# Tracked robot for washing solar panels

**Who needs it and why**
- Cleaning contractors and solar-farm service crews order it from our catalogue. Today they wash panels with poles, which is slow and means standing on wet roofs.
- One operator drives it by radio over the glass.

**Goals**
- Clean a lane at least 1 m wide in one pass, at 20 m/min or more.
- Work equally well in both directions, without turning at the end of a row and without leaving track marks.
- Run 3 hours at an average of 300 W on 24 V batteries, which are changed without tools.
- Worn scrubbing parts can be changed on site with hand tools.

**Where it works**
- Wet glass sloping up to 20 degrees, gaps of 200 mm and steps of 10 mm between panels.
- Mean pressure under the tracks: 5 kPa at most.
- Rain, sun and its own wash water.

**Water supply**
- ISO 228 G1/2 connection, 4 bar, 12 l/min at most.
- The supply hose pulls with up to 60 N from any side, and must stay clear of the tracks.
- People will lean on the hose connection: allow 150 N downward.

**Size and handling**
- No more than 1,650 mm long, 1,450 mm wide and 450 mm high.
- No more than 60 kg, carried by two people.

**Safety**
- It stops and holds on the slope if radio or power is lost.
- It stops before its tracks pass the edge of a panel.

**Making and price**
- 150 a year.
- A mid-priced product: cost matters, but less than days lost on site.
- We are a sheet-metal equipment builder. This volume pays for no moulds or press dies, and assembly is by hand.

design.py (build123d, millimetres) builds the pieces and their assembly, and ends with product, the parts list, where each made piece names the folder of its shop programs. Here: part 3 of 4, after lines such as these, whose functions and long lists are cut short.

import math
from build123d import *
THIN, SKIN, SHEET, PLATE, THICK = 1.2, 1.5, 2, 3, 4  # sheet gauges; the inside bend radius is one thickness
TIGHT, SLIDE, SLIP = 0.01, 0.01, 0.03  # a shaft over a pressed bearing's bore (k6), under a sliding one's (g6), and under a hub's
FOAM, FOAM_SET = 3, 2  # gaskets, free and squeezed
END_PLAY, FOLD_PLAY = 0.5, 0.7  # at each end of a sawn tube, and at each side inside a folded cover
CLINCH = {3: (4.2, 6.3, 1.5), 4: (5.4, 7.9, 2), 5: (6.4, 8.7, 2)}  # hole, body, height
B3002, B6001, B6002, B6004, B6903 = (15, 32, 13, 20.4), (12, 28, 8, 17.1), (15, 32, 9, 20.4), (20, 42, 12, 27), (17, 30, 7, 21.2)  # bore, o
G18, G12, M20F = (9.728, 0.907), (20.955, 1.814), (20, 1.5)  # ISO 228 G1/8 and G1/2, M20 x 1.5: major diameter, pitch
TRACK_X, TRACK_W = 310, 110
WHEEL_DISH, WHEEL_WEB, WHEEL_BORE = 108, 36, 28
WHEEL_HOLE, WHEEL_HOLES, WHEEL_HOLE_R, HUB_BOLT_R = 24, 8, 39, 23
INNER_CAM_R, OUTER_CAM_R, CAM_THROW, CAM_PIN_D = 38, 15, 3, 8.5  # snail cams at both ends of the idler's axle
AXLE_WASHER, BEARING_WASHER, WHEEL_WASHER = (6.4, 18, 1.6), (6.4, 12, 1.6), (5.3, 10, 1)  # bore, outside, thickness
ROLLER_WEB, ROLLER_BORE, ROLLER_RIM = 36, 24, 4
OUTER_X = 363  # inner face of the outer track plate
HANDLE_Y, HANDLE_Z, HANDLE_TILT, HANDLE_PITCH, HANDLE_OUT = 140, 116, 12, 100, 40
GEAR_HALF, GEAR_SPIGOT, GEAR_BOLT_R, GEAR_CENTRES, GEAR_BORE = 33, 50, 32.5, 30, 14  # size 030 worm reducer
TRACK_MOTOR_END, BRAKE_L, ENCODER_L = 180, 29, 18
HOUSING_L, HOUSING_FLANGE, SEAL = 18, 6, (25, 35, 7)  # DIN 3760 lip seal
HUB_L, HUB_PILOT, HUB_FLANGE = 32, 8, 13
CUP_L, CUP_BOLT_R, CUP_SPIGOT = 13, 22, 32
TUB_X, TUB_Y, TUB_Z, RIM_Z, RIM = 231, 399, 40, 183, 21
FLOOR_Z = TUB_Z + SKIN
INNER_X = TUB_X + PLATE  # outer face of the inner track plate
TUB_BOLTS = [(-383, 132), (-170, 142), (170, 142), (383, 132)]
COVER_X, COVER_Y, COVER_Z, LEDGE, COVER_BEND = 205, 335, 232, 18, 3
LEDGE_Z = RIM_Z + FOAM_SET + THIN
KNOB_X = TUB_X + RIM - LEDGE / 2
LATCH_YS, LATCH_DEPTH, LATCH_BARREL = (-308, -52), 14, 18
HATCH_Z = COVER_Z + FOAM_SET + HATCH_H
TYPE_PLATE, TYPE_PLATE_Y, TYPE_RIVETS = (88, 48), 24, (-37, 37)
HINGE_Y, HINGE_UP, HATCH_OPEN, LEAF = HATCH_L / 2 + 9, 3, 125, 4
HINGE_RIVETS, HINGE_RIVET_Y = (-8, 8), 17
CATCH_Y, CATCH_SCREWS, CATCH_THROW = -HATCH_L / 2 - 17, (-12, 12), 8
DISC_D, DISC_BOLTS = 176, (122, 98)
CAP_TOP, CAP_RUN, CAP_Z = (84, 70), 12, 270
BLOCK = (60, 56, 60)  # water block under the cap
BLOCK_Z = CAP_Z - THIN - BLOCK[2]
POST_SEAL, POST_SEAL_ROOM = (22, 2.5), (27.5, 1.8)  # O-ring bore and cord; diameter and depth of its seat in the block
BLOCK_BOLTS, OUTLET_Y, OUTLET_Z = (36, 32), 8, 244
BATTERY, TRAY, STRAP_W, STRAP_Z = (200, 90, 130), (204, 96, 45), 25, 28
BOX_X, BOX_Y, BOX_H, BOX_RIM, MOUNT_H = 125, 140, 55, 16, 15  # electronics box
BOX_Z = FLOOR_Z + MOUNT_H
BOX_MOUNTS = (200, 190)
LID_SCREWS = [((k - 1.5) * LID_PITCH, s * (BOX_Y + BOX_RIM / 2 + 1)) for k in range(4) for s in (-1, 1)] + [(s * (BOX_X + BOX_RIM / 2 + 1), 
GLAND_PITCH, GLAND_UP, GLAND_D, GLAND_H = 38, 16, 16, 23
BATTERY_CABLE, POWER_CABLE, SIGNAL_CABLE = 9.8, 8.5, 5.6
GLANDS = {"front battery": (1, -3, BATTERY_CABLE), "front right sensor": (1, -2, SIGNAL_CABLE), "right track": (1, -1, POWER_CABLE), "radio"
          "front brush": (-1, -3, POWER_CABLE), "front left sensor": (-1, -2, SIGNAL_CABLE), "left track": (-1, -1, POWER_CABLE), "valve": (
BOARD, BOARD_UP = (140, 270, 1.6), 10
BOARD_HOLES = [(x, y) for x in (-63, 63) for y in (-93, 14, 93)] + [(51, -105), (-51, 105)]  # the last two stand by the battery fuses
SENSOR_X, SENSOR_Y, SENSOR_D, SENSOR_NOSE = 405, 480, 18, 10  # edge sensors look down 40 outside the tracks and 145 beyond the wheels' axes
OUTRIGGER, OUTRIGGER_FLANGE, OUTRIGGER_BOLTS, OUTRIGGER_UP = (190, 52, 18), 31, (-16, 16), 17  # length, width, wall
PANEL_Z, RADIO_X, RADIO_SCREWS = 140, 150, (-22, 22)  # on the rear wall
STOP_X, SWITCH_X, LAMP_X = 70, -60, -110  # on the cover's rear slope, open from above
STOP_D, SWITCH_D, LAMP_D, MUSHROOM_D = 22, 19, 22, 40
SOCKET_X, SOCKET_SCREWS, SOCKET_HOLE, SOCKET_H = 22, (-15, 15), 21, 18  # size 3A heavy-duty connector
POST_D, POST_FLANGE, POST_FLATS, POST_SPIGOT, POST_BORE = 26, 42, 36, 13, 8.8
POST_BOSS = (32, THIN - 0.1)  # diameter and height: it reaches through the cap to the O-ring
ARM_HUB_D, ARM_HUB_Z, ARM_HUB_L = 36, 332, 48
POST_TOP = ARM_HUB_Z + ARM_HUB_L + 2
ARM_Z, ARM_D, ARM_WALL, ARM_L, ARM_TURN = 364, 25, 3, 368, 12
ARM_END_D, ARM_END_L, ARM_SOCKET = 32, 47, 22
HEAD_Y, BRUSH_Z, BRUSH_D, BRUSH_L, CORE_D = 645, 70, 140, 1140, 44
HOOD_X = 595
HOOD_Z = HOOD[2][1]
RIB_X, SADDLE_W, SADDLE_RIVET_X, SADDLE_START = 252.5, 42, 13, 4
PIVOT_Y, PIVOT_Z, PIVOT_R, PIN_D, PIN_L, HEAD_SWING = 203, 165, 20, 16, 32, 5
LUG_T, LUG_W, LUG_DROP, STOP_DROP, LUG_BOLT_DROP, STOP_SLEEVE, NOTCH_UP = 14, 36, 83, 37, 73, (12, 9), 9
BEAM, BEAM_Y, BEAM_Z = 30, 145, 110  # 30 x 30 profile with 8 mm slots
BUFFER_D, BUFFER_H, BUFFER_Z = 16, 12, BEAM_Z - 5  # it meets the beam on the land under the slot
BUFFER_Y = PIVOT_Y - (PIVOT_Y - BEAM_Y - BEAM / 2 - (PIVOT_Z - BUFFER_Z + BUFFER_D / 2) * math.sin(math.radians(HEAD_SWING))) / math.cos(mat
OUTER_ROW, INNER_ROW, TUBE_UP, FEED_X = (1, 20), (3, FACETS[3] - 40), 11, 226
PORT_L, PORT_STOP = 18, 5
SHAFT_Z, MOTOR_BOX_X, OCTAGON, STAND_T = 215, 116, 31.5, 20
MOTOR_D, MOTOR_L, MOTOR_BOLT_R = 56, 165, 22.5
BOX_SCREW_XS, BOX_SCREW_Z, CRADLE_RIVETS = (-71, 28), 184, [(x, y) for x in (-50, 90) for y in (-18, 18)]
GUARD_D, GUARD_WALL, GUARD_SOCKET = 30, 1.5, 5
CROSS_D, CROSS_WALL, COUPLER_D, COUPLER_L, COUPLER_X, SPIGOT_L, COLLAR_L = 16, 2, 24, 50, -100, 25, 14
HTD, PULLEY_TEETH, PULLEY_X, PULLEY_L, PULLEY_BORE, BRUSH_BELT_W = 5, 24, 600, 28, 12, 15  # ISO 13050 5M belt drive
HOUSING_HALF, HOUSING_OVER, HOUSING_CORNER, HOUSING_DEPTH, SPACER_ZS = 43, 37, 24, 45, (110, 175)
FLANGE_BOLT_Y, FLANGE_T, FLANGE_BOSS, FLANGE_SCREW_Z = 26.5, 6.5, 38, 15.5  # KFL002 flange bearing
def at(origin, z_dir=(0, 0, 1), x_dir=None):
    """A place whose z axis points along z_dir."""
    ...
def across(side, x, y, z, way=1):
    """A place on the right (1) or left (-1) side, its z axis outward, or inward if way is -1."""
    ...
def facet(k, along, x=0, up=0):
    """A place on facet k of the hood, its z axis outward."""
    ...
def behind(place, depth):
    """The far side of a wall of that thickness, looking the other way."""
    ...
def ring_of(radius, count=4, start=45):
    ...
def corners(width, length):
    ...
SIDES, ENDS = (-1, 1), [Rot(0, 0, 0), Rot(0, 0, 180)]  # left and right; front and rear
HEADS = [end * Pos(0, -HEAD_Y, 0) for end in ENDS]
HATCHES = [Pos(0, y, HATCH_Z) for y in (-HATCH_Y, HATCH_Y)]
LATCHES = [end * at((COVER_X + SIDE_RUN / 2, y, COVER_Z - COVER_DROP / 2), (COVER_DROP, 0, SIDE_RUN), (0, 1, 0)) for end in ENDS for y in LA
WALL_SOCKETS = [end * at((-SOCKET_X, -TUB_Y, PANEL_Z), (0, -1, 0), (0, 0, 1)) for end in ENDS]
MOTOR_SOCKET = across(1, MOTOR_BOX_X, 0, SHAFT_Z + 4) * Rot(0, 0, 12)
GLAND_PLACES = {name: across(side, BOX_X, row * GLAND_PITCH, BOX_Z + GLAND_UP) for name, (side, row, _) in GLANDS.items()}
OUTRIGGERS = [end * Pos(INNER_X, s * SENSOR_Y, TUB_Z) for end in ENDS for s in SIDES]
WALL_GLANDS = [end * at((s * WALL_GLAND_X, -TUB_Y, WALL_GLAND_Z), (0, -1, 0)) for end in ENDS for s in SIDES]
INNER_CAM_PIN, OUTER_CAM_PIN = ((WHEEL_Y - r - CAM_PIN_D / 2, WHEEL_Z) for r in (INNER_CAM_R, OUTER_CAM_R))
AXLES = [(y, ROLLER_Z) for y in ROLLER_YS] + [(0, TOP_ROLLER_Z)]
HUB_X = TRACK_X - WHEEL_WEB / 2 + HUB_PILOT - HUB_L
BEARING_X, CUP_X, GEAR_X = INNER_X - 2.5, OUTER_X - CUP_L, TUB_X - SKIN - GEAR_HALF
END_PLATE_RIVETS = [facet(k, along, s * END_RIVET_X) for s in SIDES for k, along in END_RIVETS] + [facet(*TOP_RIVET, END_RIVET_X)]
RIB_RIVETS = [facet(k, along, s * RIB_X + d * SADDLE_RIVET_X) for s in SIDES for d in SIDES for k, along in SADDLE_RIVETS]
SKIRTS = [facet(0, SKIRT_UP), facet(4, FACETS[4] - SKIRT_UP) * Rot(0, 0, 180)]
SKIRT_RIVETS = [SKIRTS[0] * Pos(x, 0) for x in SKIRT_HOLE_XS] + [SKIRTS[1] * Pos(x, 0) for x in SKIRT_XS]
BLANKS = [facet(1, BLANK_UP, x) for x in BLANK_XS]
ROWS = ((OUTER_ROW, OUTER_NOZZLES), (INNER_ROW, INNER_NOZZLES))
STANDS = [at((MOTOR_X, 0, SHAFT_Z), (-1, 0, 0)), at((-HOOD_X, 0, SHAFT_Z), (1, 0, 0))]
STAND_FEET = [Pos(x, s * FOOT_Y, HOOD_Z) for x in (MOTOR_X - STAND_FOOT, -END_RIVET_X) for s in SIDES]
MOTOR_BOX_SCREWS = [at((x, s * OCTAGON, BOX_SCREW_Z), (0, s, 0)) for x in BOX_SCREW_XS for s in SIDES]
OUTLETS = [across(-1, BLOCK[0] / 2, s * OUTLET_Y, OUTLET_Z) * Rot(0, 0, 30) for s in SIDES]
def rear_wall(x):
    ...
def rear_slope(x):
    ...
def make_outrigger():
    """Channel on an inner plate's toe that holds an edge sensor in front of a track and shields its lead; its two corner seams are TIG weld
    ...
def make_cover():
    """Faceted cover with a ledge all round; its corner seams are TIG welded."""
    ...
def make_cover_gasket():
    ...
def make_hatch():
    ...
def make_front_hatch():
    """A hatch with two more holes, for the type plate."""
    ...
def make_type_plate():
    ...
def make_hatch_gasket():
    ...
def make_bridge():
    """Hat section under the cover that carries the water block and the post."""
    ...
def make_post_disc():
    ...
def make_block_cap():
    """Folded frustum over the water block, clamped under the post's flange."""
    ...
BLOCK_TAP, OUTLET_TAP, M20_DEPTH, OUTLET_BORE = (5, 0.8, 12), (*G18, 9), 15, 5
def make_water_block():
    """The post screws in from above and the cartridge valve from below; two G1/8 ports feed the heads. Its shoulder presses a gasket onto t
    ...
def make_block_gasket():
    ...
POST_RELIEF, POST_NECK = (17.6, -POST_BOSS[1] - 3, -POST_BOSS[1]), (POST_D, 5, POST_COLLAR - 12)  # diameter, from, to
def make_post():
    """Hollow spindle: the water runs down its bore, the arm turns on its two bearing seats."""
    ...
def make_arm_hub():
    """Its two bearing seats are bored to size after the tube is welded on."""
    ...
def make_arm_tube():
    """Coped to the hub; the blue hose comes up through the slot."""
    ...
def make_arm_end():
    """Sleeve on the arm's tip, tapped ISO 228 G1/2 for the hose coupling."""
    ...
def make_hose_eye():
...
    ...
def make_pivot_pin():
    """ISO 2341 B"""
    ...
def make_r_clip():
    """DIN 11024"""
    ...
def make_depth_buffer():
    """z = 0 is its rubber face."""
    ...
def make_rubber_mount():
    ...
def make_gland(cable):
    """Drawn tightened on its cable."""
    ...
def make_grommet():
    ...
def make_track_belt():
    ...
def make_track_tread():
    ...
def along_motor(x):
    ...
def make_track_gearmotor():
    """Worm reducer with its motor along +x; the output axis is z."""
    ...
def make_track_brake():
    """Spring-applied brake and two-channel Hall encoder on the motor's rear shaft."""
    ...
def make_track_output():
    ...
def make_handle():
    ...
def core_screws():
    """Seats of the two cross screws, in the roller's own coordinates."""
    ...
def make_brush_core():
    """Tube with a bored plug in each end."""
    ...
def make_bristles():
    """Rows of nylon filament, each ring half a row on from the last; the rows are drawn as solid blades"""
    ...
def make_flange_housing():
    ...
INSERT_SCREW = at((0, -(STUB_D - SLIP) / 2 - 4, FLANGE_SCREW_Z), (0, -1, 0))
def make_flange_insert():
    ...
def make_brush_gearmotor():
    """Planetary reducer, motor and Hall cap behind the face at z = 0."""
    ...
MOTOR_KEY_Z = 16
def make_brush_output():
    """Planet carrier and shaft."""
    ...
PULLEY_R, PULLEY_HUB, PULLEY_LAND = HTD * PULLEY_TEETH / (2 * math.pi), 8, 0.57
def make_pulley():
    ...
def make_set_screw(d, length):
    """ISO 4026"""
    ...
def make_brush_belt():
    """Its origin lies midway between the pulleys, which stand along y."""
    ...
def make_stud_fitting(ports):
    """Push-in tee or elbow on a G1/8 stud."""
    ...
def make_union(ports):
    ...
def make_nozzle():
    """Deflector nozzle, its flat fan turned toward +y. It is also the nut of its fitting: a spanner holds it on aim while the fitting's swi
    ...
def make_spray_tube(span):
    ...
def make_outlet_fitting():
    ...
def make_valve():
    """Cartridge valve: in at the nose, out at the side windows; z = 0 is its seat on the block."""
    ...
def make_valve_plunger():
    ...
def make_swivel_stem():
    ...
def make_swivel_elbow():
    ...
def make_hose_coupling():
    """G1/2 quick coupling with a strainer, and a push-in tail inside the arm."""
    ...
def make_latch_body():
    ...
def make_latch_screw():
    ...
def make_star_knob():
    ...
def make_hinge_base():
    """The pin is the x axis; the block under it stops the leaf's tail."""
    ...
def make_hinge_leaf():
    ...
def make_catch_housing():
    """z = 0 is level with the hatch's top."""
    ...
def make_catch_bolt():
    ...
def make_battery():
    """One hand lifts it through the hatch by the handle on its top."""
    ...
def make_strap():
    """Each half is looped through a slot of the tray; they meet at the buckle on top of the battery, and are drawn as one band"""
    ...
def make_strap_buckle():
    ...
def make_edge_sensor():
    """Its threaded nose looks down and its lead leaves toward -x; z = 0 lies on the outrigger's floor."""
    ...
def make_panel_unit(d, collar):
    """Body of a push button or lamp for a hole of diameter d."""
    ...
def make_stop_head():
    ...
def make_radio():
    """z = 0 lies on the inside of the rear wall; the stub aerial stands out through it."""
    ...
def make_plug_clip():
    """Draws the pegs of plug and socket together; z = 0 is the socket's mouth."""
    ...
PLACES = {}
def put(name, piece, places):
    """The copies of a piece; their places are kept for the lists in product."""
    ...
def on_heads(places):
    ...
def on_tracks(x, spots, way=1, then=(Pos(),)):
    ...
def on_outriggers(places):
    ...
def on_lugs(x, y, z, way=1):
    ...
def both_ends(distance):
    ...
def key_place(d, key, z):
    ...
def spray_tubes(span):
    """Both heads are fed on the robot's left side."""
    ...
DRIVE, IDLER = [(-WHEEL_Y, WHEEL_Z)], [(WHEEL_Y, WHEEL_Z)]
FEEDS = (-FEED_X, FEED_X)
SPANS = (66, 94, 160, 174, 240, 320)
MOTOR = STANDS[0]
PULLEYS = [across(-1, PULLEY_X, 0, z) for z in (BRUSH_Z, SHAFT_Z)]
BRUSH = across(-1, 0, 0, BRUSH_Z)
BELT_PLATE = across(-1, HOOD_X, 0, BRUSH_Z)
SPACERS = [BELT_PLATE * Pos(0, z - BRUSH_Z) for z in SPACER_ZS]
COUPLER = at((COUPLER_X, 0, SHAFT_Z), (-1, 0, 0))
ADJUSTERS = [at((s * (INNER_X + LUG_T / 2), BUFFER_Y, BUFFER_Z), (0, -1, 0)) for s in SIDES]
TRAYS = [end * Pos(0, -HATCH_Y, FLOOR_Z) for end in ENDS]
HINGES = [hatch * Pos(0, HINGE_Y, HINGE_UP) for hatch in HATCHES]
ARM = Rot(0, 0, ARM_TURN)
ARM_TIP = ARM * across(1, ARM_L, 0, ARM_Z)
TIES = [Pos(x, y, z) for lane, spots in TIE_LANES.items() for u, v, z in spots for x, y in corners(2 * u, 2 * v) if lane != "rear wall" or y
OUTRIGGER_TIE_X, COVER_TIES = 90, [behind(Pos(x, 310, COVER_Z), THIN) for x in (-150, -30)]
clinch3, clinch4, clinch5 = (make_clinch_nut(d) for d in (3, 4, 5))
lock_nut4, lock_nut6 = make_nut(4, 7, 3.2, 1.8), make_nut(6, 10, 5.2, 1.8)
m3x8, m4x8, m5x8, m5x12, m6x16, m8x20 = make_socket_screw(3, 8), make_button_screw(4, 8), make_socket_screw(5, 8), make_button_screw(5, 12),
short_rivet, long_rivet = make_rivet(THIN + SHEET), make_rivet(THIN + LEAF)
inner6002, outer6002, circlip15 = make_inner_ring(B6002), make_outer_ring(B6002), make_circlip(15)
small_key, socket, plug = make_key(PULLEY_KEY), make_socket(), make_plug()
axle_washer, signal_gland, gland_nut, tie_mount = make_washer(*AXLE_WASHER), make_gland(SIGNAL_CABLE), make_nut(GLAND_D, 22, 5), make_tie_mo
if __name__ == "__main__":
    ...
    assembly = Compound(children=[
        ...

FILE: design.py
        *put("Keeper nut", clinch5, [behind(latch, LATCH_DEPTH + SHEET) for latch in LATCHES]),  # Keeper nut
        *put("Rim nut", clinch5, [Pos(s * KNOB_X, 0, RIM_Z) for s in SIDES]),  # Rim nut
        *put("Wall nut", clinch3, [behind(place * Pos(x, 0), SKIN) for place in WALL_SOCKETS for x in SOCKET_SCREWS]),  # Wall nut

        *put("Inner plate", make_inner_plate(), [across(1, x, 0, 0) for x in (-INNER_X, TUB_X)]),  # Inner plate
        *put("Tub bolt", m6x16, on_tracks(TUB_X - SKIN, TUB_BOLTS, -1)),  # Tub bolt
        *put("Tub nut", lock_nut6, on_tracks(INNER_X, TUB_BOLTS)),  # Tub nut
        *put("Track gearmotor", make_track_gearmotor(), [across(1, s * GEAR_X, *DRIVE[0]) for s in SIDES]),  # Track gearmotor
        *put("Track brake and encoder", make_track_brake(), [across(1, s * GEAR_X, *DRIVE[0]) * along_motor(TRACK_MOTOR_END) for s in SIDES]),  # Track brake and encoder
        *put("Track gearmotor output", make_track_output(), on_tracks(GEAR_X, DRIVE)),  # Track gearmotor output
        *put("Bearing housing", make_bearing_housing(), on_tracks(INNER_X, DRIVE)),  # Bearing housing
        *put("Gearmotor screw", make_socket_screw(6, 20), on_tracks(INNER_X + HOUSING_FLANGE, DRIVE, then=ring_of(GEAR_BOLT_R))),  # Gearmotor screw
        *put("Drive bearing inner", make_inner_ring(B6004), on_tracks(BEARING_X + B6004[2], DRIVE, -1)),  # Drive bearing inner
        *put("Drive bearing outer", make_outer_ring(B6004), on_tracks(BEARING_X + B6004[2], DRIVE, -1)),  # Drive bearing outer
        *put("Shaft seal", make_shaft_seal(), on_tracks(INNER_X + HOUSING_L - SEAL[2] - 1, DRIVE)),  # Shaft seal
        *put("Drive shaft", make_drive_shaft(), on_tracks(GEAR_X, DRIVE)),  # Drive shaft
        *put("Gear key", make_key(GEAR_KEY), on_tracks(GEAR_X, DRIVE, then=[key_place(GEAR_BORE, GEAR_KEY, 0)])),  # Gear key
        *put("Hub key", make_key(HUB_KEY), on_tracks(GEAR_X, DRIVE, then=[key_place(B6004[0], HUB_KEY, HUB_KEY_Z)])),  # Hub key
        *put("Drive hub", make_drive_hub(), on_tracks(HUB_X, DRIVE)),  # Drive hub
        *put("Hub circlip", make_circlip(20), on_tracks(HUB_X + HUB_L, DRIVE)),  # Hub circlip
        *put("Track wheel", make_track_wheel(), on_tracks(TRACK_X, DRIVE + IDLER)),  # Track wheel
        *put("Wheel dowel", make_wheel_dowel(), on_tracks(TRACK_X - WHEEL_WEB / 2, DRIVE, then=ring_of(HUB_BOLT_R))),  # Wheel dowel
        *put("Wheel washer", make_washer(*WHEEL_WASHER), on_tracks(TRACK_X + WHEEL_WEB / 2, DRIVE, then=ring_of(HUB_BOLT_R))),  # Wheel washer
        *put("Wheel screw", make_socket_screw(5, 50), [place * Pos(0, 0, WHEEL_WASHER[2]) for place in PLACES["Wheel washer"]]),  # Wheel screw
        *put("Bearing cup", make_bearing_cup(), on_tracks(CUP_X, DRIVE)),  # Bearing cup
        *put("Cup screw", m5x12, on_tracks(OUTER_X + PLATE, DRIVE, then=ring_of(CUP_BOLT_R, 3, 90))),  # Cup screw
        *put("Cup bearing inner", inner6002, on_tracks(CUP_X + B6002[2], DRIVE, -1)),  # Cup bearing inner
        *put("Cup bearing outer", outer6002, on_tracks(CUP_X + B6002[2], DRIVE, -1)),  # Cup bearing outer
        *put("Idler axle", make_idler_axle(), on_tracks(TRACK_X, IDLER)),  # Idler axle
        *put("Idler bearing inner", inner6002, on_tracks(TRACK_X, IDLER, then=both_ends(WHEEL_WEB / 2 - B6002[2]))),  # Idler bearing inner
        *put("Idler bearing outer", outer6002, on_tracks(TRACK_X, IDLER, then=both_ends(WHEEL_WEB / 2 - B6002[2]))),  # Idler bearing outer
        *put("Idler circlip", circlip15, on_tracks(TRACK_X + WHEEL_WEB / 2, IDLER)),  # Idler circlip
        *put("Inner snail cam", make_snail_cam(INNER_CAM_R), [across(1, x, *IDLER[0]) for x in (SKIN - TUB_X, TUB_X - SKIN - PLATE)]),  # Inner snail cam
        *put("Inner cam nut", clinch5, on_tracks(INNER_X, [INNER_CAM_PIN])),  # Inner cam nut
        *put("Inner cam stop", m5x8, on_tracks(TUB_X - SKIN, [INNER_CAM_PIN], -1)),  # Inner cam stop
        *put("Inner idler screw", m8x20, on_tracks(TUB_X - SKIN - PLATE, IDLER, -1)),  # Inner idler screw
        *put("Outer snail cam", make_snail_cam(OUTER_CAM_R), [across(1, x, *IDLER[0]) for x in (-OUTER_X - 2 * PLATE, OUTER_X + PLATE)]),  # Outer snail cam
        *put("Outer cam nut", clinch5, on_tracks(OUTER_X, [OUTER_CAM_PIN], -1)),  # Outer cam nut
        *put("Outer cam stop", m5x8, on_tracks(OUTER_X + PLATE, [OUTER_CAM_PIN])),  # Outer cam stop
        *put("Outer idler screw", m8x20, on_tracks(OUTER_X + 2 * PLATE, IDLER)),  # Outer idler screw
        *put("Road roller", make_road_roller(), on_tracks(TRACK_X, AXLES[:-1])),  # Road roller
        *put("Tension roller", make_tension_roller(), on_tracks(TRACK_X, AXLES[-1:])),  # Tension roller
        *put("Roller axle", make_roller_axle(), on_tracks(TRACK_X, AXLES)),  # Roller axle
        *put("Roller bearing inner", make_inner_ring(B6001), on_tracks(TRACK_X, AXLES, then=both_ends(ROLLER_WEB / 2 - B6001[2]))),  # Roller bearing inner
        *put("Roller bearing outer", make_outer_ring(B6001), on_tracks(TRACK_X, AXLES, then=both_ends(ROLLER_WEB / 2 - B6001[2]))),  # Roller bearing outer
        *put("Roller circlip", make_circlip(12), on_tracks(TRACK_X + ROLLER_WEB / 2, AXLES)),  # Roller circlip
        *put("Inner axle washer", axle_washer, on_tracks(TUB_X - SKIN, AXLES[:-1], -1)),  # Inner axle washer
        *put("Inner tension washer", axle_washer, on_tracks(TUB_X - SKIN, AXLES[-1:], -1)),  # Inner tension washer
        *put("Outer tension washer", axle_washer, on_tracks(OUTER_X + PLATE, AXLES[-1:])),  # Outer tension washer
        *put("Inner axle screw", m6x16, on_tracks(TUB_X - SKIN - AXLE_WASHER[2], AXLES, -1)),  # Inner axle screw
        *put("Outer axle screw", m6x16, [across(side, OUTER_X + PLATE + AXLE_WASHER[2] * (axle == AXLES[-1]), *axle) for side in SIDES for axle in AXLES]),  # Outer axle screw
        *put("Track belt", make_track_belt(), on_tracks(TRACK_X, [(0, 0)])),  # Track belt
        *put("Track tread", make_track_tread(), on_tracks(TRACK_X, [(0, 0)])),  # Track tread
        *put("Outer plate", make_outer_plate(), [across(1, x, 0, 0) for x in (-OUTER_X - PLATE, OUTER_X)]),  # Outer plate
        *put("Handle", make_handle(), on_tracks(OUTER_X + PLATE, [(0, 0)], then=handle_places())),  # Handle
        *put("Handle screw", make_button_screw(6, 12), [behind(handle * Pos(s * HANDLE_PITCH / 2, 0), PLATE) for handle in PLACES["Handle"] for s in SIDES]),  # Handle screw

        *put("Pivot lug", make_pivot_lug(), on_heads([across(1, s * (INNER_X + LUG_T / 2), PIVOT_Y, PIVOT_Z) for s in SIDES])),  # Pivot lug
        *put("Pivot bush", make_pivot_bush(), on_lugs(INNER_X + LUG_T, PIVOT_Y, PIVOT_Z)),  # Pivot bush
        *put("Stop sleeve", make_stop_sleeve(), on_lugs(INNER_X + LUG_T, PIVOT_Y, PIVOT_Z - STOP_DROP)),  # Stop sleeve
        *put("Stop bolt", make_socket_screw(6, 35), on_lugs(INNER_X + LUG_T + STOP_SLEEVE[1], PIVOT_Y, PIVOT_Z - STOP_DROP)),  # Stop bolt
        *put("Lug bolt", make_socket_screw(6, 25), on_lugs(INNER_X + LUG_T, PIVOT_Y, PIVOT_Z - LUG_BOLT_DROP)),  # Lug bolt
        *put("Lug nut", lock_nut6, [place for drop in (STOP_DROP, LUG_BOLT_DROP) for place in on_lugs(TUB_X, PIVOT_Y, PIVOT_Z - drop, -1)]),  # Lug nut
        *put("Depth buffer", make_depth_buffer(), on_heads(ADJUSTERS)),  # Depth buffer
        *put("Depth lock nut", make_nut(6, 10, 5.2), on_heads([place * Pos(0, 0, BUFFER_Y + LUG_W / 2 - PIVOT_Y) for place in ADJUSTERS])),  # Depth lock nut
        *put("Pivot pin", make_pivot_pin(), on_lugs(RIB_X + THICK / 2, PIVOT_Y, PIVOT_Z)),  # Pivot pin
        *put("Pivot washer", make_washer(17, 30, 3), on_lugs(INNER_X - 0.5, PIVOT_Y, PIVOT_Z, -1)),  # Pivot washer
        *put("Pivot clip", make_r_clip(), on_heads([across(1, s * (RIB_X + THICK / 2 + 6 - PIN_L), PIVOT_Y, PIVOT_Z) for s in SIDES])),  # Pivot clip

        *put("Hood", make_hood(), HEADS),  # Hood
        *put("End plate", make_end_plate(), on_heads([across(s, HOOD_X, 0, 0, -1) for s in SIDES])),  # End plate
        *put("End plate rivet", short_rivet, on_heads(END_PLATE_RIVETS)),  # End plate rivet
        *put("Rib saddle", make_rib_saddle(), on_heads([Pos(s * RIB_X, 0) for s in SIDES])),  # Rib saddle
        *put("Rib", make_rib(), on_heads([across(1, s * RIB_X - THICK / 2, 0, 0) for s in SIDES])),  # Rib
        *put("Rib rivet", short_rivet, on_heads([place * Pos(0, 0, SHEET) for place in RIB_RIVETS])),  # Rib rivet
        *put("Head beam", make_head_beam(), on_heads([across(1, 0, BEAM_Y, BEAM_Z)])),  # Head beam
        *put("Beam screw", m8x20, on_lugs(RIB_X + THICK / 2, BEAM_Y, BEAM_Z)),  # Beam screw
        *put("Splash skirt", make_splash_skirt(), on_heads([place * Pos(0, 0, -THIN - SHEET) for place in SKIRTS])),  # Splash skirt
        *put("Skirt strip", make_skirt_strip(), on_heads([place * Pos(0, 0, -2 * THIN - SHEET) for place in SKIRTS])),  # Skirt strip
        *put("Skirt rivet", make_rivet(2 * THIN + SHEET), on_heads(SKIRT_RIVETS)),  # Skirt rivet
        *put("Hood nut", clinch4, on_heads([behind(place, THIN) for place in BLANKS])),  # Hood nut
        *put("Hood screw", m4x8, on_heads(BLANKS)),  # Hood screw
        *put("Motor cradle", make_motor_cradle(), HEADS),  # Motor cradle
        *put("Hood doubler", make_hood_doubler(), on_heads([Pos(0, 0, HOOD_Z - THIN - PLATE)])),  # Hood doubler
        *put("Cradle rivet", make_rivet(SHEET + THIN + PLATE), on_heads([Pos(x, y, HOOD_Z + SHEET) for x, y in CRADLE_RIVETS])),  # Cradle rivet
        *put("Cradle nut", clinch4, on_heads([behind(place, SHEET) for place in MOTOR_BOX_SCREWS])),  # Cradle nut
        *put("Motor socket nut", clinch3, on_heads([behind(MOTOR_SOCKET * Pos(x, 0), SHEET) for x in SOCKET_SCREWS])),  # Motor socket nut
        *put("Motor socket", socket, on_heads([MOTOR_SOCKET])),  # Motor socket
        *put("Motor socket screw", m3x8, on_heads([MOTOR_SOCKET * Pos(x, 0, 3) for x in SOCKET_SCREWS])),  # Motor socket screw
        *put("Motor plug", plug, on_heads([MOTOR_SOCKET * Pos(0, 0, SOCKET_H)])),  # Motor plug
        *put("Motor box", make_motor_box(), on_heads([Pos(0, 0, SHAFT_Z)])),  # Motor box
        *put("Motor box screw", m4x8, on_heads([place * Pos(0, 0, THIN) for place in MOTOR_BOX_SCREWS])),  # Motor box screw
        *put("Shaft stand", make_shaft_stand(), on_heads(STANDS)),  # Shaft stand
        *put("Stand screw", m5x12, on_heads([behind(place, THIN + under) for place, under in zip(STAND_FEET, (PLATE, PLATE, SHEET, SHEET))])),  # Stand screw
        *put("Brush gearmotor", make_brush_gearmotor(), on_heads([MOTOR])),  # Brush gearmotor
        *put("Brush gearmotor output", make_brush_output(), on_heads([MOTOR])),  # Brush gearmotor output
        *put("Brush motor screw", make_socket_screw(5, 30), on_heads([MOTOR * Pos(0, 0, STAND_T) * place for place in ring_of(MOTOR_BOLT_R)])),  # Brush motor screw
        *put("Motor key", small_key, on_heads([MOTOR * key_place(PULLEY_BORE, PULLEY_KEY, MOTOR_KEY_Z)])),  # Motor key
        *put("Coupler", make_coupler(), on_heads([COUPLER])),  # Coupler
        *put("Coupler pin", make_spring_pin(COUPLER_D), on_heads([COUPLER * cross_hole(COUPLER_L - SPIGOT_L / 2)])),  # Coupler pin
        *put("Cross shaft", make_cross_shaft(), on_heads([COUPLER * Pos(0, 0, COUPLER_L - SPIGOT_L + END_PLAY)])),  # Cross shaft
        *put("Pulley stub", make_pulley_stub(), on_heads(PULLEYS[1:])),  # Pulley stub
        *put("Stub pin", make_spring_pin(CROSS_D), on_heads([PULLEYS[1] * cross_hole(STUB_COLLAR - SPIGOT_L / 2)])),  # Stub pin
        *put("Guard tube", make_guard_tube(), on_heads([MOTOR * Pos(0, 0, STAND_T - GUARD_SOCKET + END_PLAY)])),  # Guard tube
        *put("Stand bearing inner", make_inner_ring(B3002), on_heads([across(-1, HOOD_X - B3002[2], 0, SHAFT_Z)])),  # Stand bearing inner
        *put("Stand bearing outer", make_outer_ring(B3002), PLACES["Stand bearing inner"]),  # Stand bearing outer
        *put("Stub circlip", circlip15, on_heads([across(-1, HOOD_X, 0, SHAFT_Z)])),  # Stub circlip
        *put("Belt plate", make_belt_plate(), on_heads([BELT_PLATE])),  # Belt plate
        *put("Belt plate nut", clinch5, on_heads([behind(STANDS[1] * place, PLATE) for place in ring_of(MOTOR_BOLT_R)])),  # Belt plate nut
        *put("Belt plate screw", make_socket_screw(5, 25), on_heads([STANDS[1] * Pos(0, 0, STAND_T) * place for place in ring_of(MOTOR_BOLT_R)])),  # Belt plate screw
        *put("Belt plate stud", make_clinch_stud(), on_heads(SPACERS)),  # Belt plate stud
        *put("Cover spacer", make_nut(4, 7, HOUSING_DEPTH), on_heads([place * Pos(0, 0, PLATE) for place in SPACERS])),  # Cover spacer
        *put("Belt cover", make_belt_cover(), on_heads([across(-1, HOOD_X + PLATE + HOUSING_DEPTH + THIN, 0, BRUSH_Z, -1)])),  # Belt cover
        *put("Belt cover screw", m4x8, on_heads([place * Pos(0, 0, PLATE + HOUSING_DEPTH + THIN) for place in SPACERS])),  # Belt cover screw
        *put("Brush bearing outer", make_flange_housing(), on_lugs(HOOD_X - SHEET, 0, BRUSH_Z, -1)),  # Brush bearing outer

        *put("Brush bearing inner", make_flange_insert(), on_lugs(HOOD_X - SHEET, 0, BRUSH_Z, -1)),  # Brush bearing inner
        *put("Bearing set screw", make_set_screw(4, 4), [place * INSERT_SCREW for place in PLACES["Brush bearing inner"]]),  # Bearing set screw
        *put("Brush bearing washer", make_washer(*BEARING_WASHER), on_heads([across(side, HOOD_X + PLATE * (side < 0), s * FLANGE_BOLT_Y, BRUSH_Z) for side in SIDES for s in SIDES])),  # Brush bearing washer
        *put("Brush bearing bolt", make_socket_screw(6, 20), [place * Pos(0, 0, BEARING_WASHER[2]) for place in PLACES["Brush bearing washer"]]),  # Brush bearing bolt
        *put("Nut plate", make_nut_plate(), [place * Pos(0, 0, FLANGE_T) for place in PLACES["Brush bearing outer"]]),  # Nut plate
        *put("Brush core", make_brush_core(), on_heads([BRUSH])),  # Brush core
        *put("Brush bristles", make_bristles(), on_heads([BRUSH])),  # Brush bristles
        *put("Drive stub", make_drive_stub(), on_heads(PULLEYS[:1])),  # Drive stub
        *put("Idle stub", make_idle_stub(), on_heads([across(1, PULLEY_X, 0, BRUSH_Z)])),  # Idle stub
        *put("Core screw", make_socket_screw(5, 30), on_heads([BRUSH * place for place in core_screws()])),  # Core screw
        *put("Pulley", make_pulley(), on_heads(PULLEYS)),  # Pulley
        *put("Pulley key", small_key, on_heads([place * key_place(PULLEY_BORE, PULLEY_KEY, PULLEY_KEY_Z) for place in PULLEYS])),  # Pulley key
        *put("Pulley set screw", make_set_screw(5, 6), on_heads([place * cross_hole(PULLEY_HUB / 2) * Pos(0, 0, (PULLEY_BORE - SLIP) / 2 + 6) for place in PULLEYS])),  # Pulley set screw
        *put("Brush belt", make_brush_belt(), on_heads([across(-1, PULLEY_X + (PULLEY_HUB + PULLEY_L) / 2, 0, (BRUSH_Z + SHAFT_Z) / 2)])),  # Brush belt
        *put("Nozzle tee", make_stud_fitting([(0, 6), (180, 6)]), on_heads([facet(*row, x) for row, xs in ROWS for x in xs[1:-1]])),  # Nozzle tee
        *put("Nozzle elbow", make_stud_fitting([(0, 6)]), on_heads([facet(*row, x) * end for row, xs in ROWS for x, end in zip((xs[0], xs[-1]), ENDS)])),  # Nozzle elbow
        *put("Nozzle", make_nozzle(), on_heads([behind(facet(*row, x), THIN) * aim for (row, xs), aim in zip(ROWS, ENDS) for x in xs])),  # Nozzle
        *put("Feed tee", make_union([(0, 6), (90, 6), (180, 6)]), [head * facet(*OUTER_ROW, x) for head, x in zip(HEADS, FEEDS)]),  # Feed tee
        *put("Feed cross", make_union([(0, 6), (90, 8), (180, 6), (270, 6)]), [head * facet(*INNER_ROW, x) for head, x in zip(HEADS, FEEDS)]),  # Feed cross
        *put("Spray tube A", make_spray_tube(SPANS[0]), spray_tubes(SPANS[0])),  # Spray tube A
        *put("Spray tube B", make_spray_tube(SPANS[1]), spray_tubes(SPANS[1])),  # Spray tube B
        *put("Spray tube C", make_spray_tube(SPANS[2]), spray_tubes(SPANS[2])),  # Spray tube C
        *put("Spray tube D", make_spray_tube(SPANS[3]), spray_tubes(SPANS[3])),  # Spray tube D
        *put("Spray tube E", make_spray_tube(SPANS[4]), spray_tubes(SPANS[4])),  # Spray tube E
        *put("Spray tube F", make_spray_tube(SPANS[5]), spray_tubes(SPANS[5])),  # Spray tube F

        *put("Electronics box", make_electronics_box(), [Pos(0, 0, BOX_Z)]),  # Electronics box
        *put("Box rim", make_box_rim(), [Pos(0, 0, BOX_Z + BOX_H - SHEET)]),  # Box rim
        *put("Box mount", make_rubber_mount(), [Pos(x, y, FLOOR_Z) for x, y in corners(*BOX_MOUNTS)]),  # Box mount
        *put("Lower mount nut", lock_nut4, [behind(place, SKIN) for place in PLACES["Box mount"]]),  # Lower mount nut
        *put("Upper mount nut", lock_nut4, [place * Pos(0, 0, MOUNT_H + THIN) for place in PLACES["Box mount"]]),  # Upper mount nut
        *put("Board standoff", make_washer(3, CLINCH[3][0], BOARD_UP), [Pos(x, y, BOX_Z) for x, y in BOARD_HOLES]),  # Board standoff
        *put("Controller board", make_controller_board(), [Pos(0, 0, BOX_Z + BOARD_UP)]),  # Controller board
        *put("Board screw", m3x8, [Pos(x, y, BOX_Z + BOARD_UP + BOARD[2]) for x, y in BOARD_HOLES]),  # Board screw
        *put("Battery gland", make_gland(BATTERY_CABLE), [GLAND_PLACES[name] for name in GLANDS if GLANDS[name][2] == BATTERY_CABLE]),  # Battery gland
        *put("Power gland", make_gland(POWER_CABLE), [GLAND_PLACES[name] for name in GLANDS if GLANDS[name][2] == POWER_CABLE]),  # Power gland
        *put("Signal gland", signal_gland, [GLAND_PLACES[name] for name in GLANDS if GLANDS[name][2] == SIGNAL_CABLE]),  # Signal gland
        *put("Gland nut", gland_nut, [behind(place, THIN) for place in GLAND_PLACES.values()]),  # Gland nut
        *put("Lid nut", clinch4, [Pos(x, y, BOX_Z + BOX_H) for x, y in LID_SCREWS]),  # Lid nut
        *put("Box gasket", make_box_gasket(), [Pos(0, 0, BOX_Z + BOX_H)]),  # Box gasket
        *put("Box lid", make_box_lid(), [Pos(0, 0, BOX_Z + BOX_H + FOAM_SET + THIN)]),  # Box lid
        *put("Lid screw", m4x8, [Pos(x, y, BOX_Z + BOX_H + FOAM_SET + THIN) for x, y in LID_SCREWS]),  # Lid screw
        *put("Battery", make_battery(), [tray * Pos(0, 0, THIN) for tray in TRAYS]),  # Battery
        *put("Battery strap", make_strap(), TRAYS),  # Battery strap
        *put("Strap buckle", make_strap_buckle(), [tray * Pos(0, -28, 2 * THIN + BATTERY[2]) for tray in TRAYS]),  # Strap buckle
        *put("Outrigger", make_outrigger(), OUTRIGGERS),  # Outrigger
        *put("Outrigger bolt", m6x16, on_outriggers([across(1, SKIN, y, OUTRIGGER_UP) for y in OUTRIGGER_BOLTS])),  # Outrigger bolt
        *put("Outrigger nut", lock_nut6, [behind(place, SKIN + PLATE) for place in PLACES["Outrigger bolt"]]),  # Outrigger nut
        *put("Outrigger grommet", make_grommet(), on_outriggers([across(1, 0, 0, OUTRIGGER_UP)])),  # Outrigger grommet
        *put("Outrigger tie mount", tie_mount, on_outriggers([Pos(OUTRIGGER_TIE_X, 0, SKIN) * Rot(0, 0, 90)])),  # Outrigger tie mount
        *put("Wall gland", signal_gland, WALL_GLANDS),  # Wall gland
        *put("Wall gland nut", gland_nut, [behind(place, SKIN) for place in WALL_GLANDS]),  # Wall gland nut
        *put("Edge sensor", make_edge_sensor(), on_outriggers([Pos(SENSOR_X - INNER_X, 0, SKIN)])),  # Edge sensor
        *put("Sensor nut", make_nut(SENSOR_D, 24, 4), [behind(place, SKIN) for place in PLACES["Edge sensor"]]),  # Sensor nut
        *put("Tie mount", tie_mount, TIES),  # Tie mount
        *put("Cover tie mount", tie_mount, [place * Rot(0, 0, 90) for place in COVER_TIES]),  # Cover tie mount
        *put("Stop button", make_panel_unit(STOP_D, 10), [rear_slope(STOP_X)]),  # Stop button
        *put("Stop button head", make_stop_head(), [rear_slope(STOP_X) * Pos(0, 0, 12)]),  # Stop button head
        *put("Stop button nut", make_nut(STOP_D, 27, 5), [behind(rear_slope(STOP_X), THIN)]),  # Stop button nut
        *put("Main switch", make_panel_unit(SWITCH_D, 2), [rear_slope(SWITCH_X)]),  # Main switch
        *put("Main switch nut", make_nut(SWITCH_D, 22, 3), [behind(rear_slope(SWITCH_X), THIN)]),  # Main switch nut
        *put("Warning lamp", make_panel_unit(LAMP_D, 14), [rear_slope(LAMP_X)]),  # Warning lamp
        *put("Warning lamp nut", make_nut(LAMP_D, 27, 5), [behind(rear_slope(LAMP_X), THIN)]),  # Warning lamp nut
        *put("Radio receiver", make_radio(), [rear_wall(RADIO_X) * Pos(0, 0, -SKIN)]),  # Radio receiver
        *put("Radio screw", make_button_screw(4, 10), [rear_wall(RADIO_X + x) for x in RADIO_SCREWS]),  # Radio screw
        *put("Wall socket", socket, WALL_SOCKETS),  # Wall socket
        *put("Wall socket screw", m3x8, [place * Pos(x, 0, 3) for place in WALL_SOCKETS for x in SOCKET_SCREWS]),  # Wall socket screw
        *put("Wall plug", plug, [place * Pos(0, 0, SOCKET_H) for place in WALL_SOCKETS]),  # Wall plug
        *put("Motor plug clip", make_plug_clip(), PLACES["Motor plug"]),  # Motor plug clip
        *put("Wall plug clip", make_plug_clip(), PLACES["Wall plug"]),  # Wall plug clip

        *put("Cover", make_cover(), [Pos()]),  # Cover
        *put("Cover gasket", make_cover_gasket(), [Pos(0, 0, RIM_Z)]),  # Cover gasket
        *put("Latch body", make_latch_body(), LATCHES),  # Latch body
        *put("Latch screw", make_latch_screw(), [latch * Pos(0, 0, 3) for latch in LATCHES]),  # Latch screw
        *put("Cover knob", make_star_knob(), [Pos(s * KNOB_X, 0, LEDGE_Z) for s in SIDES]),  # Cover knob
        *put("Front hatch", make_front_hatch(), HATCHES[:1]),  # Front hatch
        *put("Hatch", make_hatch(), HATCHES[1:]),  # Hatch
        *put("Type plate", make_type_plate(), [HATCHES[0] * Pos(0, TYPE_PLATE_Y)]),  # Type plate
        *put("Type plate rivet", make_rivet(2 * THIN), [HATCHES[0] * Pos(x, TYPE_PLATE_Y, THIN) for x in TYPE_RIVETS]),  # Type plate rivet
        *put("Hatch gasket", make_hatch_gasket(), [hatch * Pos(0, 0, COVER_Z - HATCH_Z) for hatch in HATCHES]),  # Hatch gasket
        *put("Hinge base", make_hinge_base(), HINGES),  # Hinge base
        *put("Hinge leaf", make_hinge_leaf(), HINGES),  # Hinge leaf
        *put("Base rivet", long_rivet, [hatch * Pos(x, HINGE_Y + HINGE_RIVET_Y, COVER_Z - HATCH_Z + LEAF) for hatch in HATCHES for x in HINGE_RIVETS]),  # Base rivet
        *put("Leaf rivet", long_rivet, [hatch * Pos(x, HINGE_Y - HINGE_RIVET_Y, LEAF) for hatch in HATCHES for x in HINGE_RIVETS]),  # Leaf rivet
        *put("Catch housing", make_catch_housing(), [hatch * Pos(0, CATCH_Y) for hatch in HATCHES]),  # Catch housing
        *put("Catch bolt", make_catch_bolt(), PLACES["Catch housing"]),  # Catch bolt
        *put("Catch screw", make_button_screw(4, 10), [behind(hatch * Pos(x, CATCH_Y, COVER_Z - HATCH_Z), THIN) for hatch in HATCHES for x in CATCH_SCREWS]),  # Catch screw
        *put("Bridge", make_bridge(), [Pos(0, 0, BLOCK_Z)]),  # Bridge
        *put("Bridge nut", clinch5, [behind(Pos(x, y, COVER_Z), THIN + PLATE) for x, y in corners(*DISC_BOLTS)]),  # Bridge nut
        *put("Post disc", make_post_disc(), [Pos(0, 0, COVER_Z)]),  # Post disc
        *put("Disc screw", m5x12, [Pos(x, y, COVER_Z + PLATE) for x, y in corners(*DISC_BOLTS)]),  # Disc screw
        *put("Water block", make_water_block(), [Pos(0, 0, BLOCK_Z)]),  # Water block
        *put("Block gasket", make_block_gasket(), [Pos(0, 0, COVER_Z)]),  # Block gasket
        *put("Block screw", m5x12, [behind(Pos(x, y, BLOCK_Z), PLATE) for x, y in corners(*BLOCK_BOLTS)]),  # Block screw
        *put("Water valve", make_valve(), [Pos(0, 0, BLOCK_Z)]),  # Water valve
        *put("Water valve plunger", make_valve_plunger(), [Pos(0, 0, BLOCK_Z)]),  # Water valve plunger
        *put("Outlet fitting", make_outlet_fitting(), OUTLETS),  # Outlet fitting
        *put("Block cap", make_block_cap(), [Pos(0, 0, CAP_Z)]),  # Block cap
        *put("Post seal", make_o_ring(), [Pos(0, 0, CAP_Z - (POST_BOSS[1] + THIN + POST_SEAL_ROOM[1]) / 2)]),  # Post seal
        *put("Post", make_post(), [Pos(0, 0, CAP_Z)]),  # Post
        *put("Arm hub", make_arm_hub(), [Pos(0, 0, ARM_HUB_Z)]),  # Arm hub
        *put("Arm bearing inner", make_inner_ring(B6903), [Pos(0, 0, ARM_HUB_Z + ARM_HUB_L / 2) * place for place in both_ends(ARM_HUB_L / 2 - B6903[2] - 1)]),  # Arm bearing inner
        *put("Arm bearing outer", make_outer_ring(B6903), PLACES["Arm bearing inner"]),  # Arm bearing outer
        *put("Arm circlip", make_circlip(B6903[0]), [Pos(0, 0, ARM_HUB_Z + ARM_HUB_L - 1)]),  # Arm circlip
        *put("Arm tube", make_arm_tube(), [ARM * Pos(0, 0, ARM_Z)]),  # Arm tube
        *put("Arm end", make_arm_end(), [ARM_TIP * Pos(0, 0, -ARM_END_L)]),  # Arm end
        *put("Hose eye", make_hose_eye(), [ARM * at((ARM_L, THICK / 2, ARM_Z + ARM_END_D / 2), (0, -1, 0))]),  # Hose eye
        *put("Hose coupling", make_hose_coupling(), [ARM_TIP]),  # Hose coupling
        *put("Swivel stem", make_swivel_stem(), [Pos(0, 0, POST_TOP)]),  # Swivel stem
        *put("Swivel elbow", make_swivel_elbow(), [ARM * Pos(0, 0, POST_TOP)]),  # Swivel elbow
    ])

    # ============================================================ pieces
    def every(*names):
        return [f"{name}-{k + 1}" for name in names for k in range(len(PLACES[name]))]

    def share(k, *names, of=2):
        """The copies that belong to the k-th track, head, hatch or roller."""
        return [copy for name in names for copy in every(name)[k * len(PLACES[name]) // of:(k + 1) * len(PLACES[name]) // of]]

    def one(k, name, of=2):
        return share(k, name, of=of)[0]

    def place_of(copy):
        name, _, number = copy.rpartition("-")
        return PLACES[name][int(number) - 1]

    def point(place, x=0, y=0, z=0):
        return [round(v, 3) for v in (place * Pos(x, y, z)).position]

    def way(place, x=0, y=0, z=1):
        return [round(v, 6) for v in (place * Pos(x, y, z)).position - place.position]

    def made(material, finish, *names, **more):
        return {name: {"folder": name.lower().replace(" ", "_"), "material": material, "finish": finish, **more} for name in names}

    def standard(title, *names):
        return {name: {"bought": title, "material": "stainless steel 304", "finish": "stainless steel"} for name in names}

    def bought(title, material, finish, grams, *names, **more):
        return {name: {"bought": title, "material": material, "finish": finish, "grams": grams, **more} for name in names}

    def thread(male, size, start, end, place=Pos()):
        return {"male": male, "d": size[0], "pitch": size[1], "from": point(place, z=start), "to": point(place, z=end)}

    ALU_SHEET, ALU, INOX = "aluminium 5052-H32", "aluminium 6061-T6", "stainless steel 303"
    RED, PALE, GREY, BLACK, STEEL = "#d8102f paint", "#e3e9ee paint", "#c3cbd8 paint", "black plastic", "stainless steel"
    M3, M4, M5, M6 = (3, 0.5), (4, 0.7), (5, 0.8), (6, 1)
    WORM = "worm gear motor 24 V 150 W, size 030 reducer 50:1, 60 rpm, 17 N m, hollow shaft 14, with spring-applied brake and two-channel Hall encoder"
    PLANETARY = "planetary gear motor 56 mm, 24 V 150 W, 10:1, 300 rpm, 4 N m, with Hall sensor, IP65"
    TRACK = "track belt 110 T10-1740, steel-corded PU with K13 V guide and 20 mm sponge rubber tread"
    ROLLER_BRUSH = "roller brush 140 x 1140, 0.4 nylon filament on a tube core, bores 15"
    VALVE = "solenoid cartridge water valve 2/2, M20 x 1.5, 24 V 8 W, 10 bar, closed at rest"
    SWIVEL = "rotary union, push-in elbow G1/8, 8 mm tube, 10 bar"
    STOP = "emergency stop button 22 mm, 40 mm mushroom, twist release, 1 NC, 24 V 3 A, IP67"
    HINGE, CATCH = "polyamide offset hinge 30 wide with a stop at 125 degrees", "polyamide slide latch 36 x 28 with detents"
    FLANGE_UNIT = "self-aligning flange ball bearing unit KFL002, stainless, with set screws"
    DOUBLE_ROW = "double-row angular contact ball bearing 3002-2RS, 15 x 32 x 13"
    RING_GRAMS = {6001: (6, 16), 6002: (8, 22), 6004: (19, 50), 6903: (5, 13)}  # inner ring; outer ring with balls and seals
    STRAP = "two-part webbing strap 25 x 400 with hook-and-loop ends and side-release buckle"
    pieces = {
        **made(ALU_SHEET, PALE, "Cover", "Bridge"),
        **made(ALU_SHEET, GREY, "Tub", "Floor rib", "Latch keeper", "Battery tray", "Motor cradle", "Motor box", "Belt plate", "Belt cover"),
        **made(ALU_SHEET, RED, "Inner plate", "Outer plate", "Hood", "End plate", "Rib saddle", "Rib", "Front hatch", "Hatch", "Post disc", "Block cap", "Hose eye"),
        **made(ALU_SHEET, "aluminium", "Skirt strip", "Electronics box", "Box rim", "Box lid", "Hood doubler", "Inner snail cam", "Outer snail cam", "Type plate"),
        **made(ALU_SHEET, "black paint", "Outrigger"),
        **made(ALU, "aluminium", "Bearing housing", "Bearing cup", "Drive hub", "Shaft stand", "Guard tube", "Cross shaft"),
        **made("aluminium 7075-T6", "aluminium", "Idler axle", "Roller axle", "Coupler"),
        **made(ALU, "aluminium", "Post", threads=[thread(True, M20F, POST_RELIEF[1], -POST_SPIGOT), thread(False, G18, POST_TOP - CAP_Z, POST_TOP - CAP_Z - 9)]),
        **made(ALU, "aluminium", "Water block", threads=[thread(False, M20F, BLOCK[2] - POST_SEAL_ROOM[1], BLOCK[2] - M20_DEPTH)]),
        **made(ALU, RED, "Pivot lug", "Arm hub", "Arm tube", "Arm end"),
        **made("aluminium 6063-T6", "aluminium", "Head beam"),
        **made(INOX, STEEL, "Drive shaft", "Pulley stub", "Drive stub", "Idle stub", "Stop sleeve", "Wheel dowel"),
        **made("stainless steel 304", STEEL, "Nut plate"),
        **made("acetal (POM)", "#e8d36a plastic", "Track wheel", "Road roller"),
        **made("acetal (POM)", "white plastic", "Tension roller"),
        **made("rubber EPDM", "black rubber", "Splash skirt"),
        **made("foam", "black rubber", "Cover gasket", "Hatch gasket", "Box gasket", "Block gasket"),
        **made("FR4", "green", "Controller board"),
        **standard("CLINCH M3", "Wall nut", "Motor socket nut"),
        **standard("CLINCH M4", "Hood nut", "Cradle nut", "Lid nut"),
        **standard("CLINCH M5", "Keeper nut", "Rim nut", "Belt plate nut", "Bridge nut", "Inner cam nut", "Outer cam nut"),
        **standard("STUD M4x10", "Belt plate stud"),
        **standard("STANDOFF M3x10", "Board standoff"),
        **standard("ISO10511 M4", "Lower mount nut", "Upper mount nut"),
        **standard("ISO7040 M6", "Tub nut", "Lug nut", "Outrigger nut"),
        **standard("ISO4032 M6", "Depth lock nut"),
        **standard("ISO7089 M5", "Wheel washer"),
        **standard("ISO7089 M6", "Brush bearing washer"),
        **standard("ISO7089 M16", "Pivot washer"),
        **standard("ISO4026 M4x4", "Bearing set screw"),
        **standard("ISO4026 M5x6", "Pulley set screw"),
        **standard("ISO4762 M3x8", "Motor socket screw", "Wall socket screw", "Board screw"),
        **standard("ISO4762 M5x8", "Inner cam stop", "Outer cam stop"),
        **standard("ISO4762 M5x25", "Belt plate screw"),
        **standard("ISO4762 M5x30", "Brush motor screw", "Core screw"),
        **standard("ISO4762 M5x50", "Wheel screw"),
        **standard("ISO4762 M6x20", "Gearmotor screw", "Brush bearing bolt"),
        **standard("ISO4762 M6x25", "Lug bolt"),
        **standard("ISO4762 M6x35", "Stop bolt"),
        **standard("ISO7380 M4x8", "Hood screw", "Motor box screw", "Belt cover screw", "Lid screw"),
        **standard("ISO7380 M4x10", "Radio screw", "Catch screw"),
        **standard("ISO7380 M5x12", "Cup screw", "Stand screw", "Disc screw", "Block screw"),
        **standard("ISO7380 M6x12", "Handle screw"),
        **standard("ISO7380 M6x16", "Tub bolt", "Inner axle screw", "Outer axle screw", "Outrigger bolt"),
        **standard("ISO7380 M8x20", "Inner idler screw", "Outer idler screw", "Beam screw"),
        **{f"{name} bearing {ring}": {"bought": f"BEARING {size}-2RS, sealed deep-groove ball bearing, stainless", "material": "stainless steel 420", "finish": STEEL, "grams": grams}
           for name, size in (("Drive", 6004), ("Cup", 6002), ("Idler", 6002), ("Roller", 6001), ("Arm", 6903)) for ring, grams in zip(("inner", "outer"), RING_GRAMS[size])},
        **bought(DOUBLE_ROW, "steel", "steel", 13, "Stand bearing inner"),
        **bought(DOUBLE_ROW, "steel", "steel", 30, "Stand bearing outer"),
        "Post seal": {"bought": "ORING 22x2.5", "material": "rubber EPDM"},
        **bought("blind rivet 4 x 6, dome, sealed, stainless, grip 1 to 2.5", "stainless steel 304", STEEL, 1, "Type plate rivet", set=True),
        **bought("blind rivet 4 x 8, dome, stainless, grip 3 to 5", "stainless steel 304", STEEL, 1.1, "End plate rivet", "Rib rivet", "Skirt rivet", set=True),
        **bought("blind rivet 4 x 10, dome, stainless, grip 5 to 6.5", "stainless steel 304", STEEL, 1.3, "Base rivet", "Leaf rivet", "Cradle rivet", set=True),
        **bought("large washer ISO7093 M6, stainless", "stainless steel 304", STEEL, 2.8, "Inner axle washer", "Inner tension washer", "Outer tension washer"),
        **bought("shaft circlip DIN 471 12 x 1, groove 11.5 x 1.1", "stainless spring steel 301", STEEL, 0.5, "Roller circlip"),
        **bought("shaft circlip DIN 471 15 x 1, groove 14.3 x 1.1", "stainless spring steel 301", STEEL, 0.7, "Idler circlip", "Stub circlip"),
        **bought("shaft circlip DIN 471 17 x 1, groove 16.2 x 1.1", "stainless spring steel 301", STEEL, 0.8, "Arm circlip"),
        **bought("shaft circlip DIN 471 20 x 1.2, groove 19 x 1.3", "stainless spring steel 301", STEEL, 1.3, "Hub circlip"),
        **bought("parallel key DIN 6885 A 4 x 4 x 20, stainless", "stainless steel 316", STEEL, 2.4, "Motor key", "Pulley key"),
        **bought("parallel key DIN 6885 A 5 x 5 x 40, stainless", "stainless steel 316", STEEL, 7.7, "Gear key"),
        **bought("parallel key DIN 6885 A 6 x 6 x 25, stainless", "stainless steel 316", STEEL, 6.7, "Hub key"),
        **bought("slotted spring pin ISO 8752 4 x 24, stainless", "stainless spring steel 301", STEEL, 1.4, "Coupler pin"),
        **bought("slotted spring pin ISO 8752 4 x 16, stainless", "stainless spring steel 301", STEEL, 0.9, "Stub pin"),
        **bought("clevis pin ISO2341 B 16 x 32, 4 mm cross hole, stainless", "stainless steel 304", STEEL, 66, "Pivot pin"),
        **bought("R-clip 3.2 mm, for 12 to 16 mm pin, DIN11024, stainless A2", "stainless spring steel 301", STEEL, 9, "Pivot clip", flexible=True),
        **bought("flanged plain bush 16 x 18 x 12, flange 24, plastic", "PA6", "dark grey plastic", 1.3, "Pivot bush"),
        **bought("rotary shaft seal 25 x 35 x 7, type A, nbr", "rubber NBR", "black rubber", 6, "Shaft seal"),
        **bought("stop buffer 16 x 12, rubber-faced, stud M6 x 20", "stainless steel 304", "black rubber", 9, "Depth buffer", threads=[thread(True, M6, -BUFFER_H, -BUFFER_H - 20)]),
        **bought("vibration mount 15 x 15, two studs M4 x 10", "stainless steel 304", "black rubber", 8, "Box mount", threads=[thread(True, M4, 0, -10), thread(True, M4, MOUNT_H, MOUNT_H + 10)]),
        **bought("hexagon standoff M4 x 45, tapped both ends", "aluminium 6061-T6", "aluminium", 4, "Cover spacer", threads=[thread(False, M4, 0, HOUSING_DEPTH)]),
        **bought(WORM, "aluminium A380", "dark grey paint", 2350, "Track gearmotor", threads=[thread(False, M6, s * GEAR_HALF, s * (GEAR_HALF - 11), place) for s in SIDES for place in ring_of(GEAR_BOLT_R)]),
        **bought(WORM, "steel", "black paint", 330, "Track brake and encoder"),
        **bought(WORM, "steel", "steel", 170, "Track gearmotor output"),
        **bought(PLANETARY, "steel", "black paint", 1400, "Brush gearmotor", threads=[thread(False, M5, 0, -12, place) for place in ring_of(MOTOR_BOLT_R)]),
        **bought(PLANETARY, "steel", "steel", 40, "Brush gearmotor output"),
        **bought(TRACK, "TPU", "#efe2a8 plastic", 940, "Track belt", flexible=True),
        **bought(TRACK, "rubber", "black rubber", 1100, "Track tread", flexible=True),
        **bought("bridge handle, polyamide, 100 between two M6 inserts", "PA6-GF30", "#303036 plastic", 37, "Handle", threads=[thread(False, M6, 0, 12, Pos(s * HANDLE_PITCH / 2, 0)) for s in SIDES]),
        **bought(ROLLER_BRUSH, "aluminium 6063-T6", BLACK, 720, "Brush core"),
        **bought(ROLLER_BRUSH, "PA6", "#17191c plastic", 650, "Brush bristles"),
        **bought(FLANGE_UNIT, "stainless steel 304", STEEL, 60, "Brush bearing outer"),
        **bought(FLANGE_UNIT, "stainless steel 420", STEEL, 27, "Brush bearing inner", threads=[thread(False, M4, -0.5, -4, INSERT_SCREW)]),
        **bought("timing pulley HTD 5M, 24 teeth, 15 mm belt, bore 12, keyway", ALU, "aluminium", 59, "Pulley", threads=[thread(False, M5, PULLEY_BORE / 2, 13.5, cross_hole(PULLEY_HUB / 2))]),
        **bought("timing belt round-tooth 5 mm, 15 wide, endless, 410 long, 82 teeth", "rubber", "black rubber", 21, "Brush belt", flexible=True),
        **bought("push-in swivel branch tee G1/8, 6 mm tube, 10 bar", "PBT-GF30", BLACK, 10, "Nozzle tee", threads=[thread(True, G18, 0, -7)]),
        **bought("low push-in swivel stud elbow G1/8, 6 mm tube, 10 bar", "PBT-GF30", BLACK, 8, "Nozzle elbow", threads=[thread(True, G18, 0, -7)]),
        **bought("deflector flat-fan spray nozzle G1/8 female, fan 110 degrees, deflected 55 degrees, 0.4 l/min at 3 bar", "brass", "brass", 12, "Nozzle", threads=[thread(False, G18, 0, 7.5)]),
        **bought("push-in union tee, 6 mm tube, 10 bar", "PBT-GF30", BLACK, 6, "Feed tee"),
        **bought("push-in reducing cross, 8 mm to three 6 mm tubes, 10 bar", "PBT-GF30", BLACK, 9, "Feed cross"),
        **{f"Spray tube {letter}": {"bought": f"PU hose 6 x 4, 10 bar, cut to {span - 2 * PORT_STOP}", "material": "TPU", "finish": "#d8102f plastic", "grams": round(span / 55, 1)} for letter, span in zip("ABCDEF", SPANS)},
        **bought("push-in fitting G1/8, 8 mm tube, straight, 10 bar", "brass", "nickel", 14, "Outlet fitting", threads=[thread(True, G18, 0, -6)]),
        **bought(VALVE, "stainless steel 304", BLACK, 190, "Water valve", threads=[thread(True, M20F, 0, 10)]),
        **bought(VALVE, "stainless steel 430", STEEL, 16, "Water valve plunger"),
        **bought(SWIVEL, "brass", "nickel", 14, "Swivel stem", threads=[thread(True, G18, 0, -6)]),
        **bought(SWIVEL, "PBT-GF30", "#303036 plastic", 9, "Swivel elbow"),
        **bought("hose quick coupling G1/2 with strainer and 8 mm push-in tail, 10 bar", "brass", "nickel", 110, "Hose coupling", threads=[thread(True, G12, 0, -12)]),
        **bought("cable gland M16 x 1.5, cable 5 to 10 mm, nylon, IP68", "PA6", "light grey plastic", 6, "Battery gland", "Power gland", threads=[thread(True, (GLAND_D, 1.5), 0, -8)]),
        **bought("cable gland M16 x 1.5, cable 3 to 7 mm, nylon, IP68", "PA6", "light grey plastic", 6, "Signal gland", "Wall gland", threads=[thread(True, (GLAND_D, 1.5), 0, -8)]),
        **bought("gland locknut M16 x 1.5, nylon", "PA6", "light grey plastic", 1.3, "Gland nut", "Wall gland nut", threads=[thread(False, (GLAND_D, 1.5), 0, 5)]),
        **bought("lithium-ion battery pack 24 V 20 Ah, 30 A, with protection board (BMS) and thermistor, XT90 socket, carrying handle", "ABS", "#23324a plastic", 2580, "Battery"),
        **bought(STRAP, "fabric", "black fabric", 10, "Battery strap", flexible=True),
        **bought(STRAP, "acetal (POM)", BLACK, 7, "Strap buckle"),
        **bought("push-in rubber grommet with a tapered nose, for a 12 mm hole, 12 x 8, 3 mm panel", "rubber EPDM", "black rubber", 1, "Outrigger grommet"),
        **bought("ultrasonic proximity sensor, flat body with M18 x 1 nose, 20 to 150 mm, 24 V 20 mA, NPN, IP67, with side lead", "PBT-GF30", BLACK, 25, "Edge sensor", threads=[thread(True, (SENSOR_D, 1), 0, -SENSOR_NOSE)]),
        **bought("panel nut M18 x 1", "PA6", BLACK, 2, "Sensor nut", threads=[thread(False, (SENSOR_D, 1), 0, 4)]),
        **bought("self-adhesive cable tie mount 20 x 20", "PA6", "white plastic", 1, "Tie mount", "Cover tie mount"),
        **bought("self-adhesive cable tie mount 20 x 20, UV-stable", "PA6", BLACK, 1, "Outrigger tie mount"),
        **bought(STOP, "PA6", "yellow plastic", 28, "Stop button", threads=[thread(True, (STOP_D, 1.5), 0, -14)]),
        **bought(STOP, "PA6", "red plastic", 12, "Stop button head"),
        **bought("panel nut M22 x 1.5", "PA6", BLACK, 3, "Stop button nut", "Warning lamp nut", threads=[thread(False, (STOP_D, 1.5), 0, 5)]),
        **bought("latching push switch 19 mm, 24 V 5 A, IP67", "stainless steel 304", STEEL, 22, "Main switch", threads=[thread(True, (SWITCH_D, 1), 0, -14)]),
        **bought("panel nut M19 x 1", "stainless steel 304", STEEL, 3, "Main switch nut", threads=[thread(False, (SWITCH_D, 1), 0, 3)]),
        **bought("pilot lamp 22 mm, raised lens, red LED 24 V 0.4 W, IP67", "PC", "red plastic", 18, "Warning lamp", threads=[thread(True, (LAMP_D, 1.5), 0, -14)]),
        **bought("radio receiver 868 MHz with stub aerial, serial output, 5 V 0.3 W, 200 m", "ABS", BLACK, 60, "Radio receiver", threads=[thread(False, M4, 0, -10, Pos(x, 0)) for x in RADIO_SCREWS]),
        **bought("heavy-duty connector size 3A, bulkhead socket, 5 poles 16 A, IP67", "zinc", "zinc steel", 45, "Motor socket", "Wall socket"),
        **bought("heavy-duty connector size 3A, plug with elbow gland, 5 poles 16 A, IP67", "zinc", "zinc steel", 70, "Motor plug", "Wall plug"),
        **bought("locking clip for a size 3A connector, stainless", "stainless spring steel 301", STEEL, 8, "Motor plug clip", "Wall plug clip", flexible=True),
        **bought("screw latch housing 42 x 30, polyamide, for an 18 mm square hole", "PA6-GF30", BLACK, 9, "Latch body"),
        **bought("slotted latch screw M5 x 23, head 19, stainless", "stainless steel 304", STEEL, 10, "Latch screw", threads=[thread(True, M5, -10, -LATCH_DEPTH - 9)]),
        **bought("star knob 25, stud M5 x 10", "PA6-GF30", BLACK, 9, "Cover knob", threads=[thread(True, M5, 0, -10)]),
        **bought(HINGE, "PA6-GF30", BLACK, 8, "Hinge base", "Hinge leaf"),
        **bought(CATCH, "PA6-GF30", "#4a4a50 plastic", 18, "Catch housing", threads=[thread(False, M4, 0, 10, Pos(x, 0, COVER_Z - HATCH_Z)) for x in CATCH_SCREWS]),
        **bought(CATCH, "PA6-GF30", "#4a4a50 plastic", 3, "Catch bolt"),
    }

    # ============================================================ bodies, joints, joins and order
    bodies, joints, joins, couples, stops, drives = {"chassis": ["Tub-1"]}, [], [], [], [], []
    X, Y, Z = [1, 0, 0], [0, 1, 0], [0, 0, 1]
    TRACKS, END_NAMES = ("left", "right"), ("front", "rear")

    def joint(name, on, copies, centre, axis=X, kind="hinge", **more):
        bodies[name] = copies
        joints.append({"name": name, "type": kind, "on": on, "moves": name, "at": centre, "axis": axis, **more})

    def join(how, first, second):
        """Joins the copies of two pieces in turn; the fewer serve several each."""
        a, b = (every(names) if isinstance(names, str) else names for names in (first, second))
        count = max(len(a), len(b))
        joins.extend([a[k * len(a) // count], b[k * len(b) // count], how] for k in range(count))

    def step(copies, come=None, travel=60, **more):
        return {"put": copies, **({"from": come, "travel": travel} if come else {}), **more}
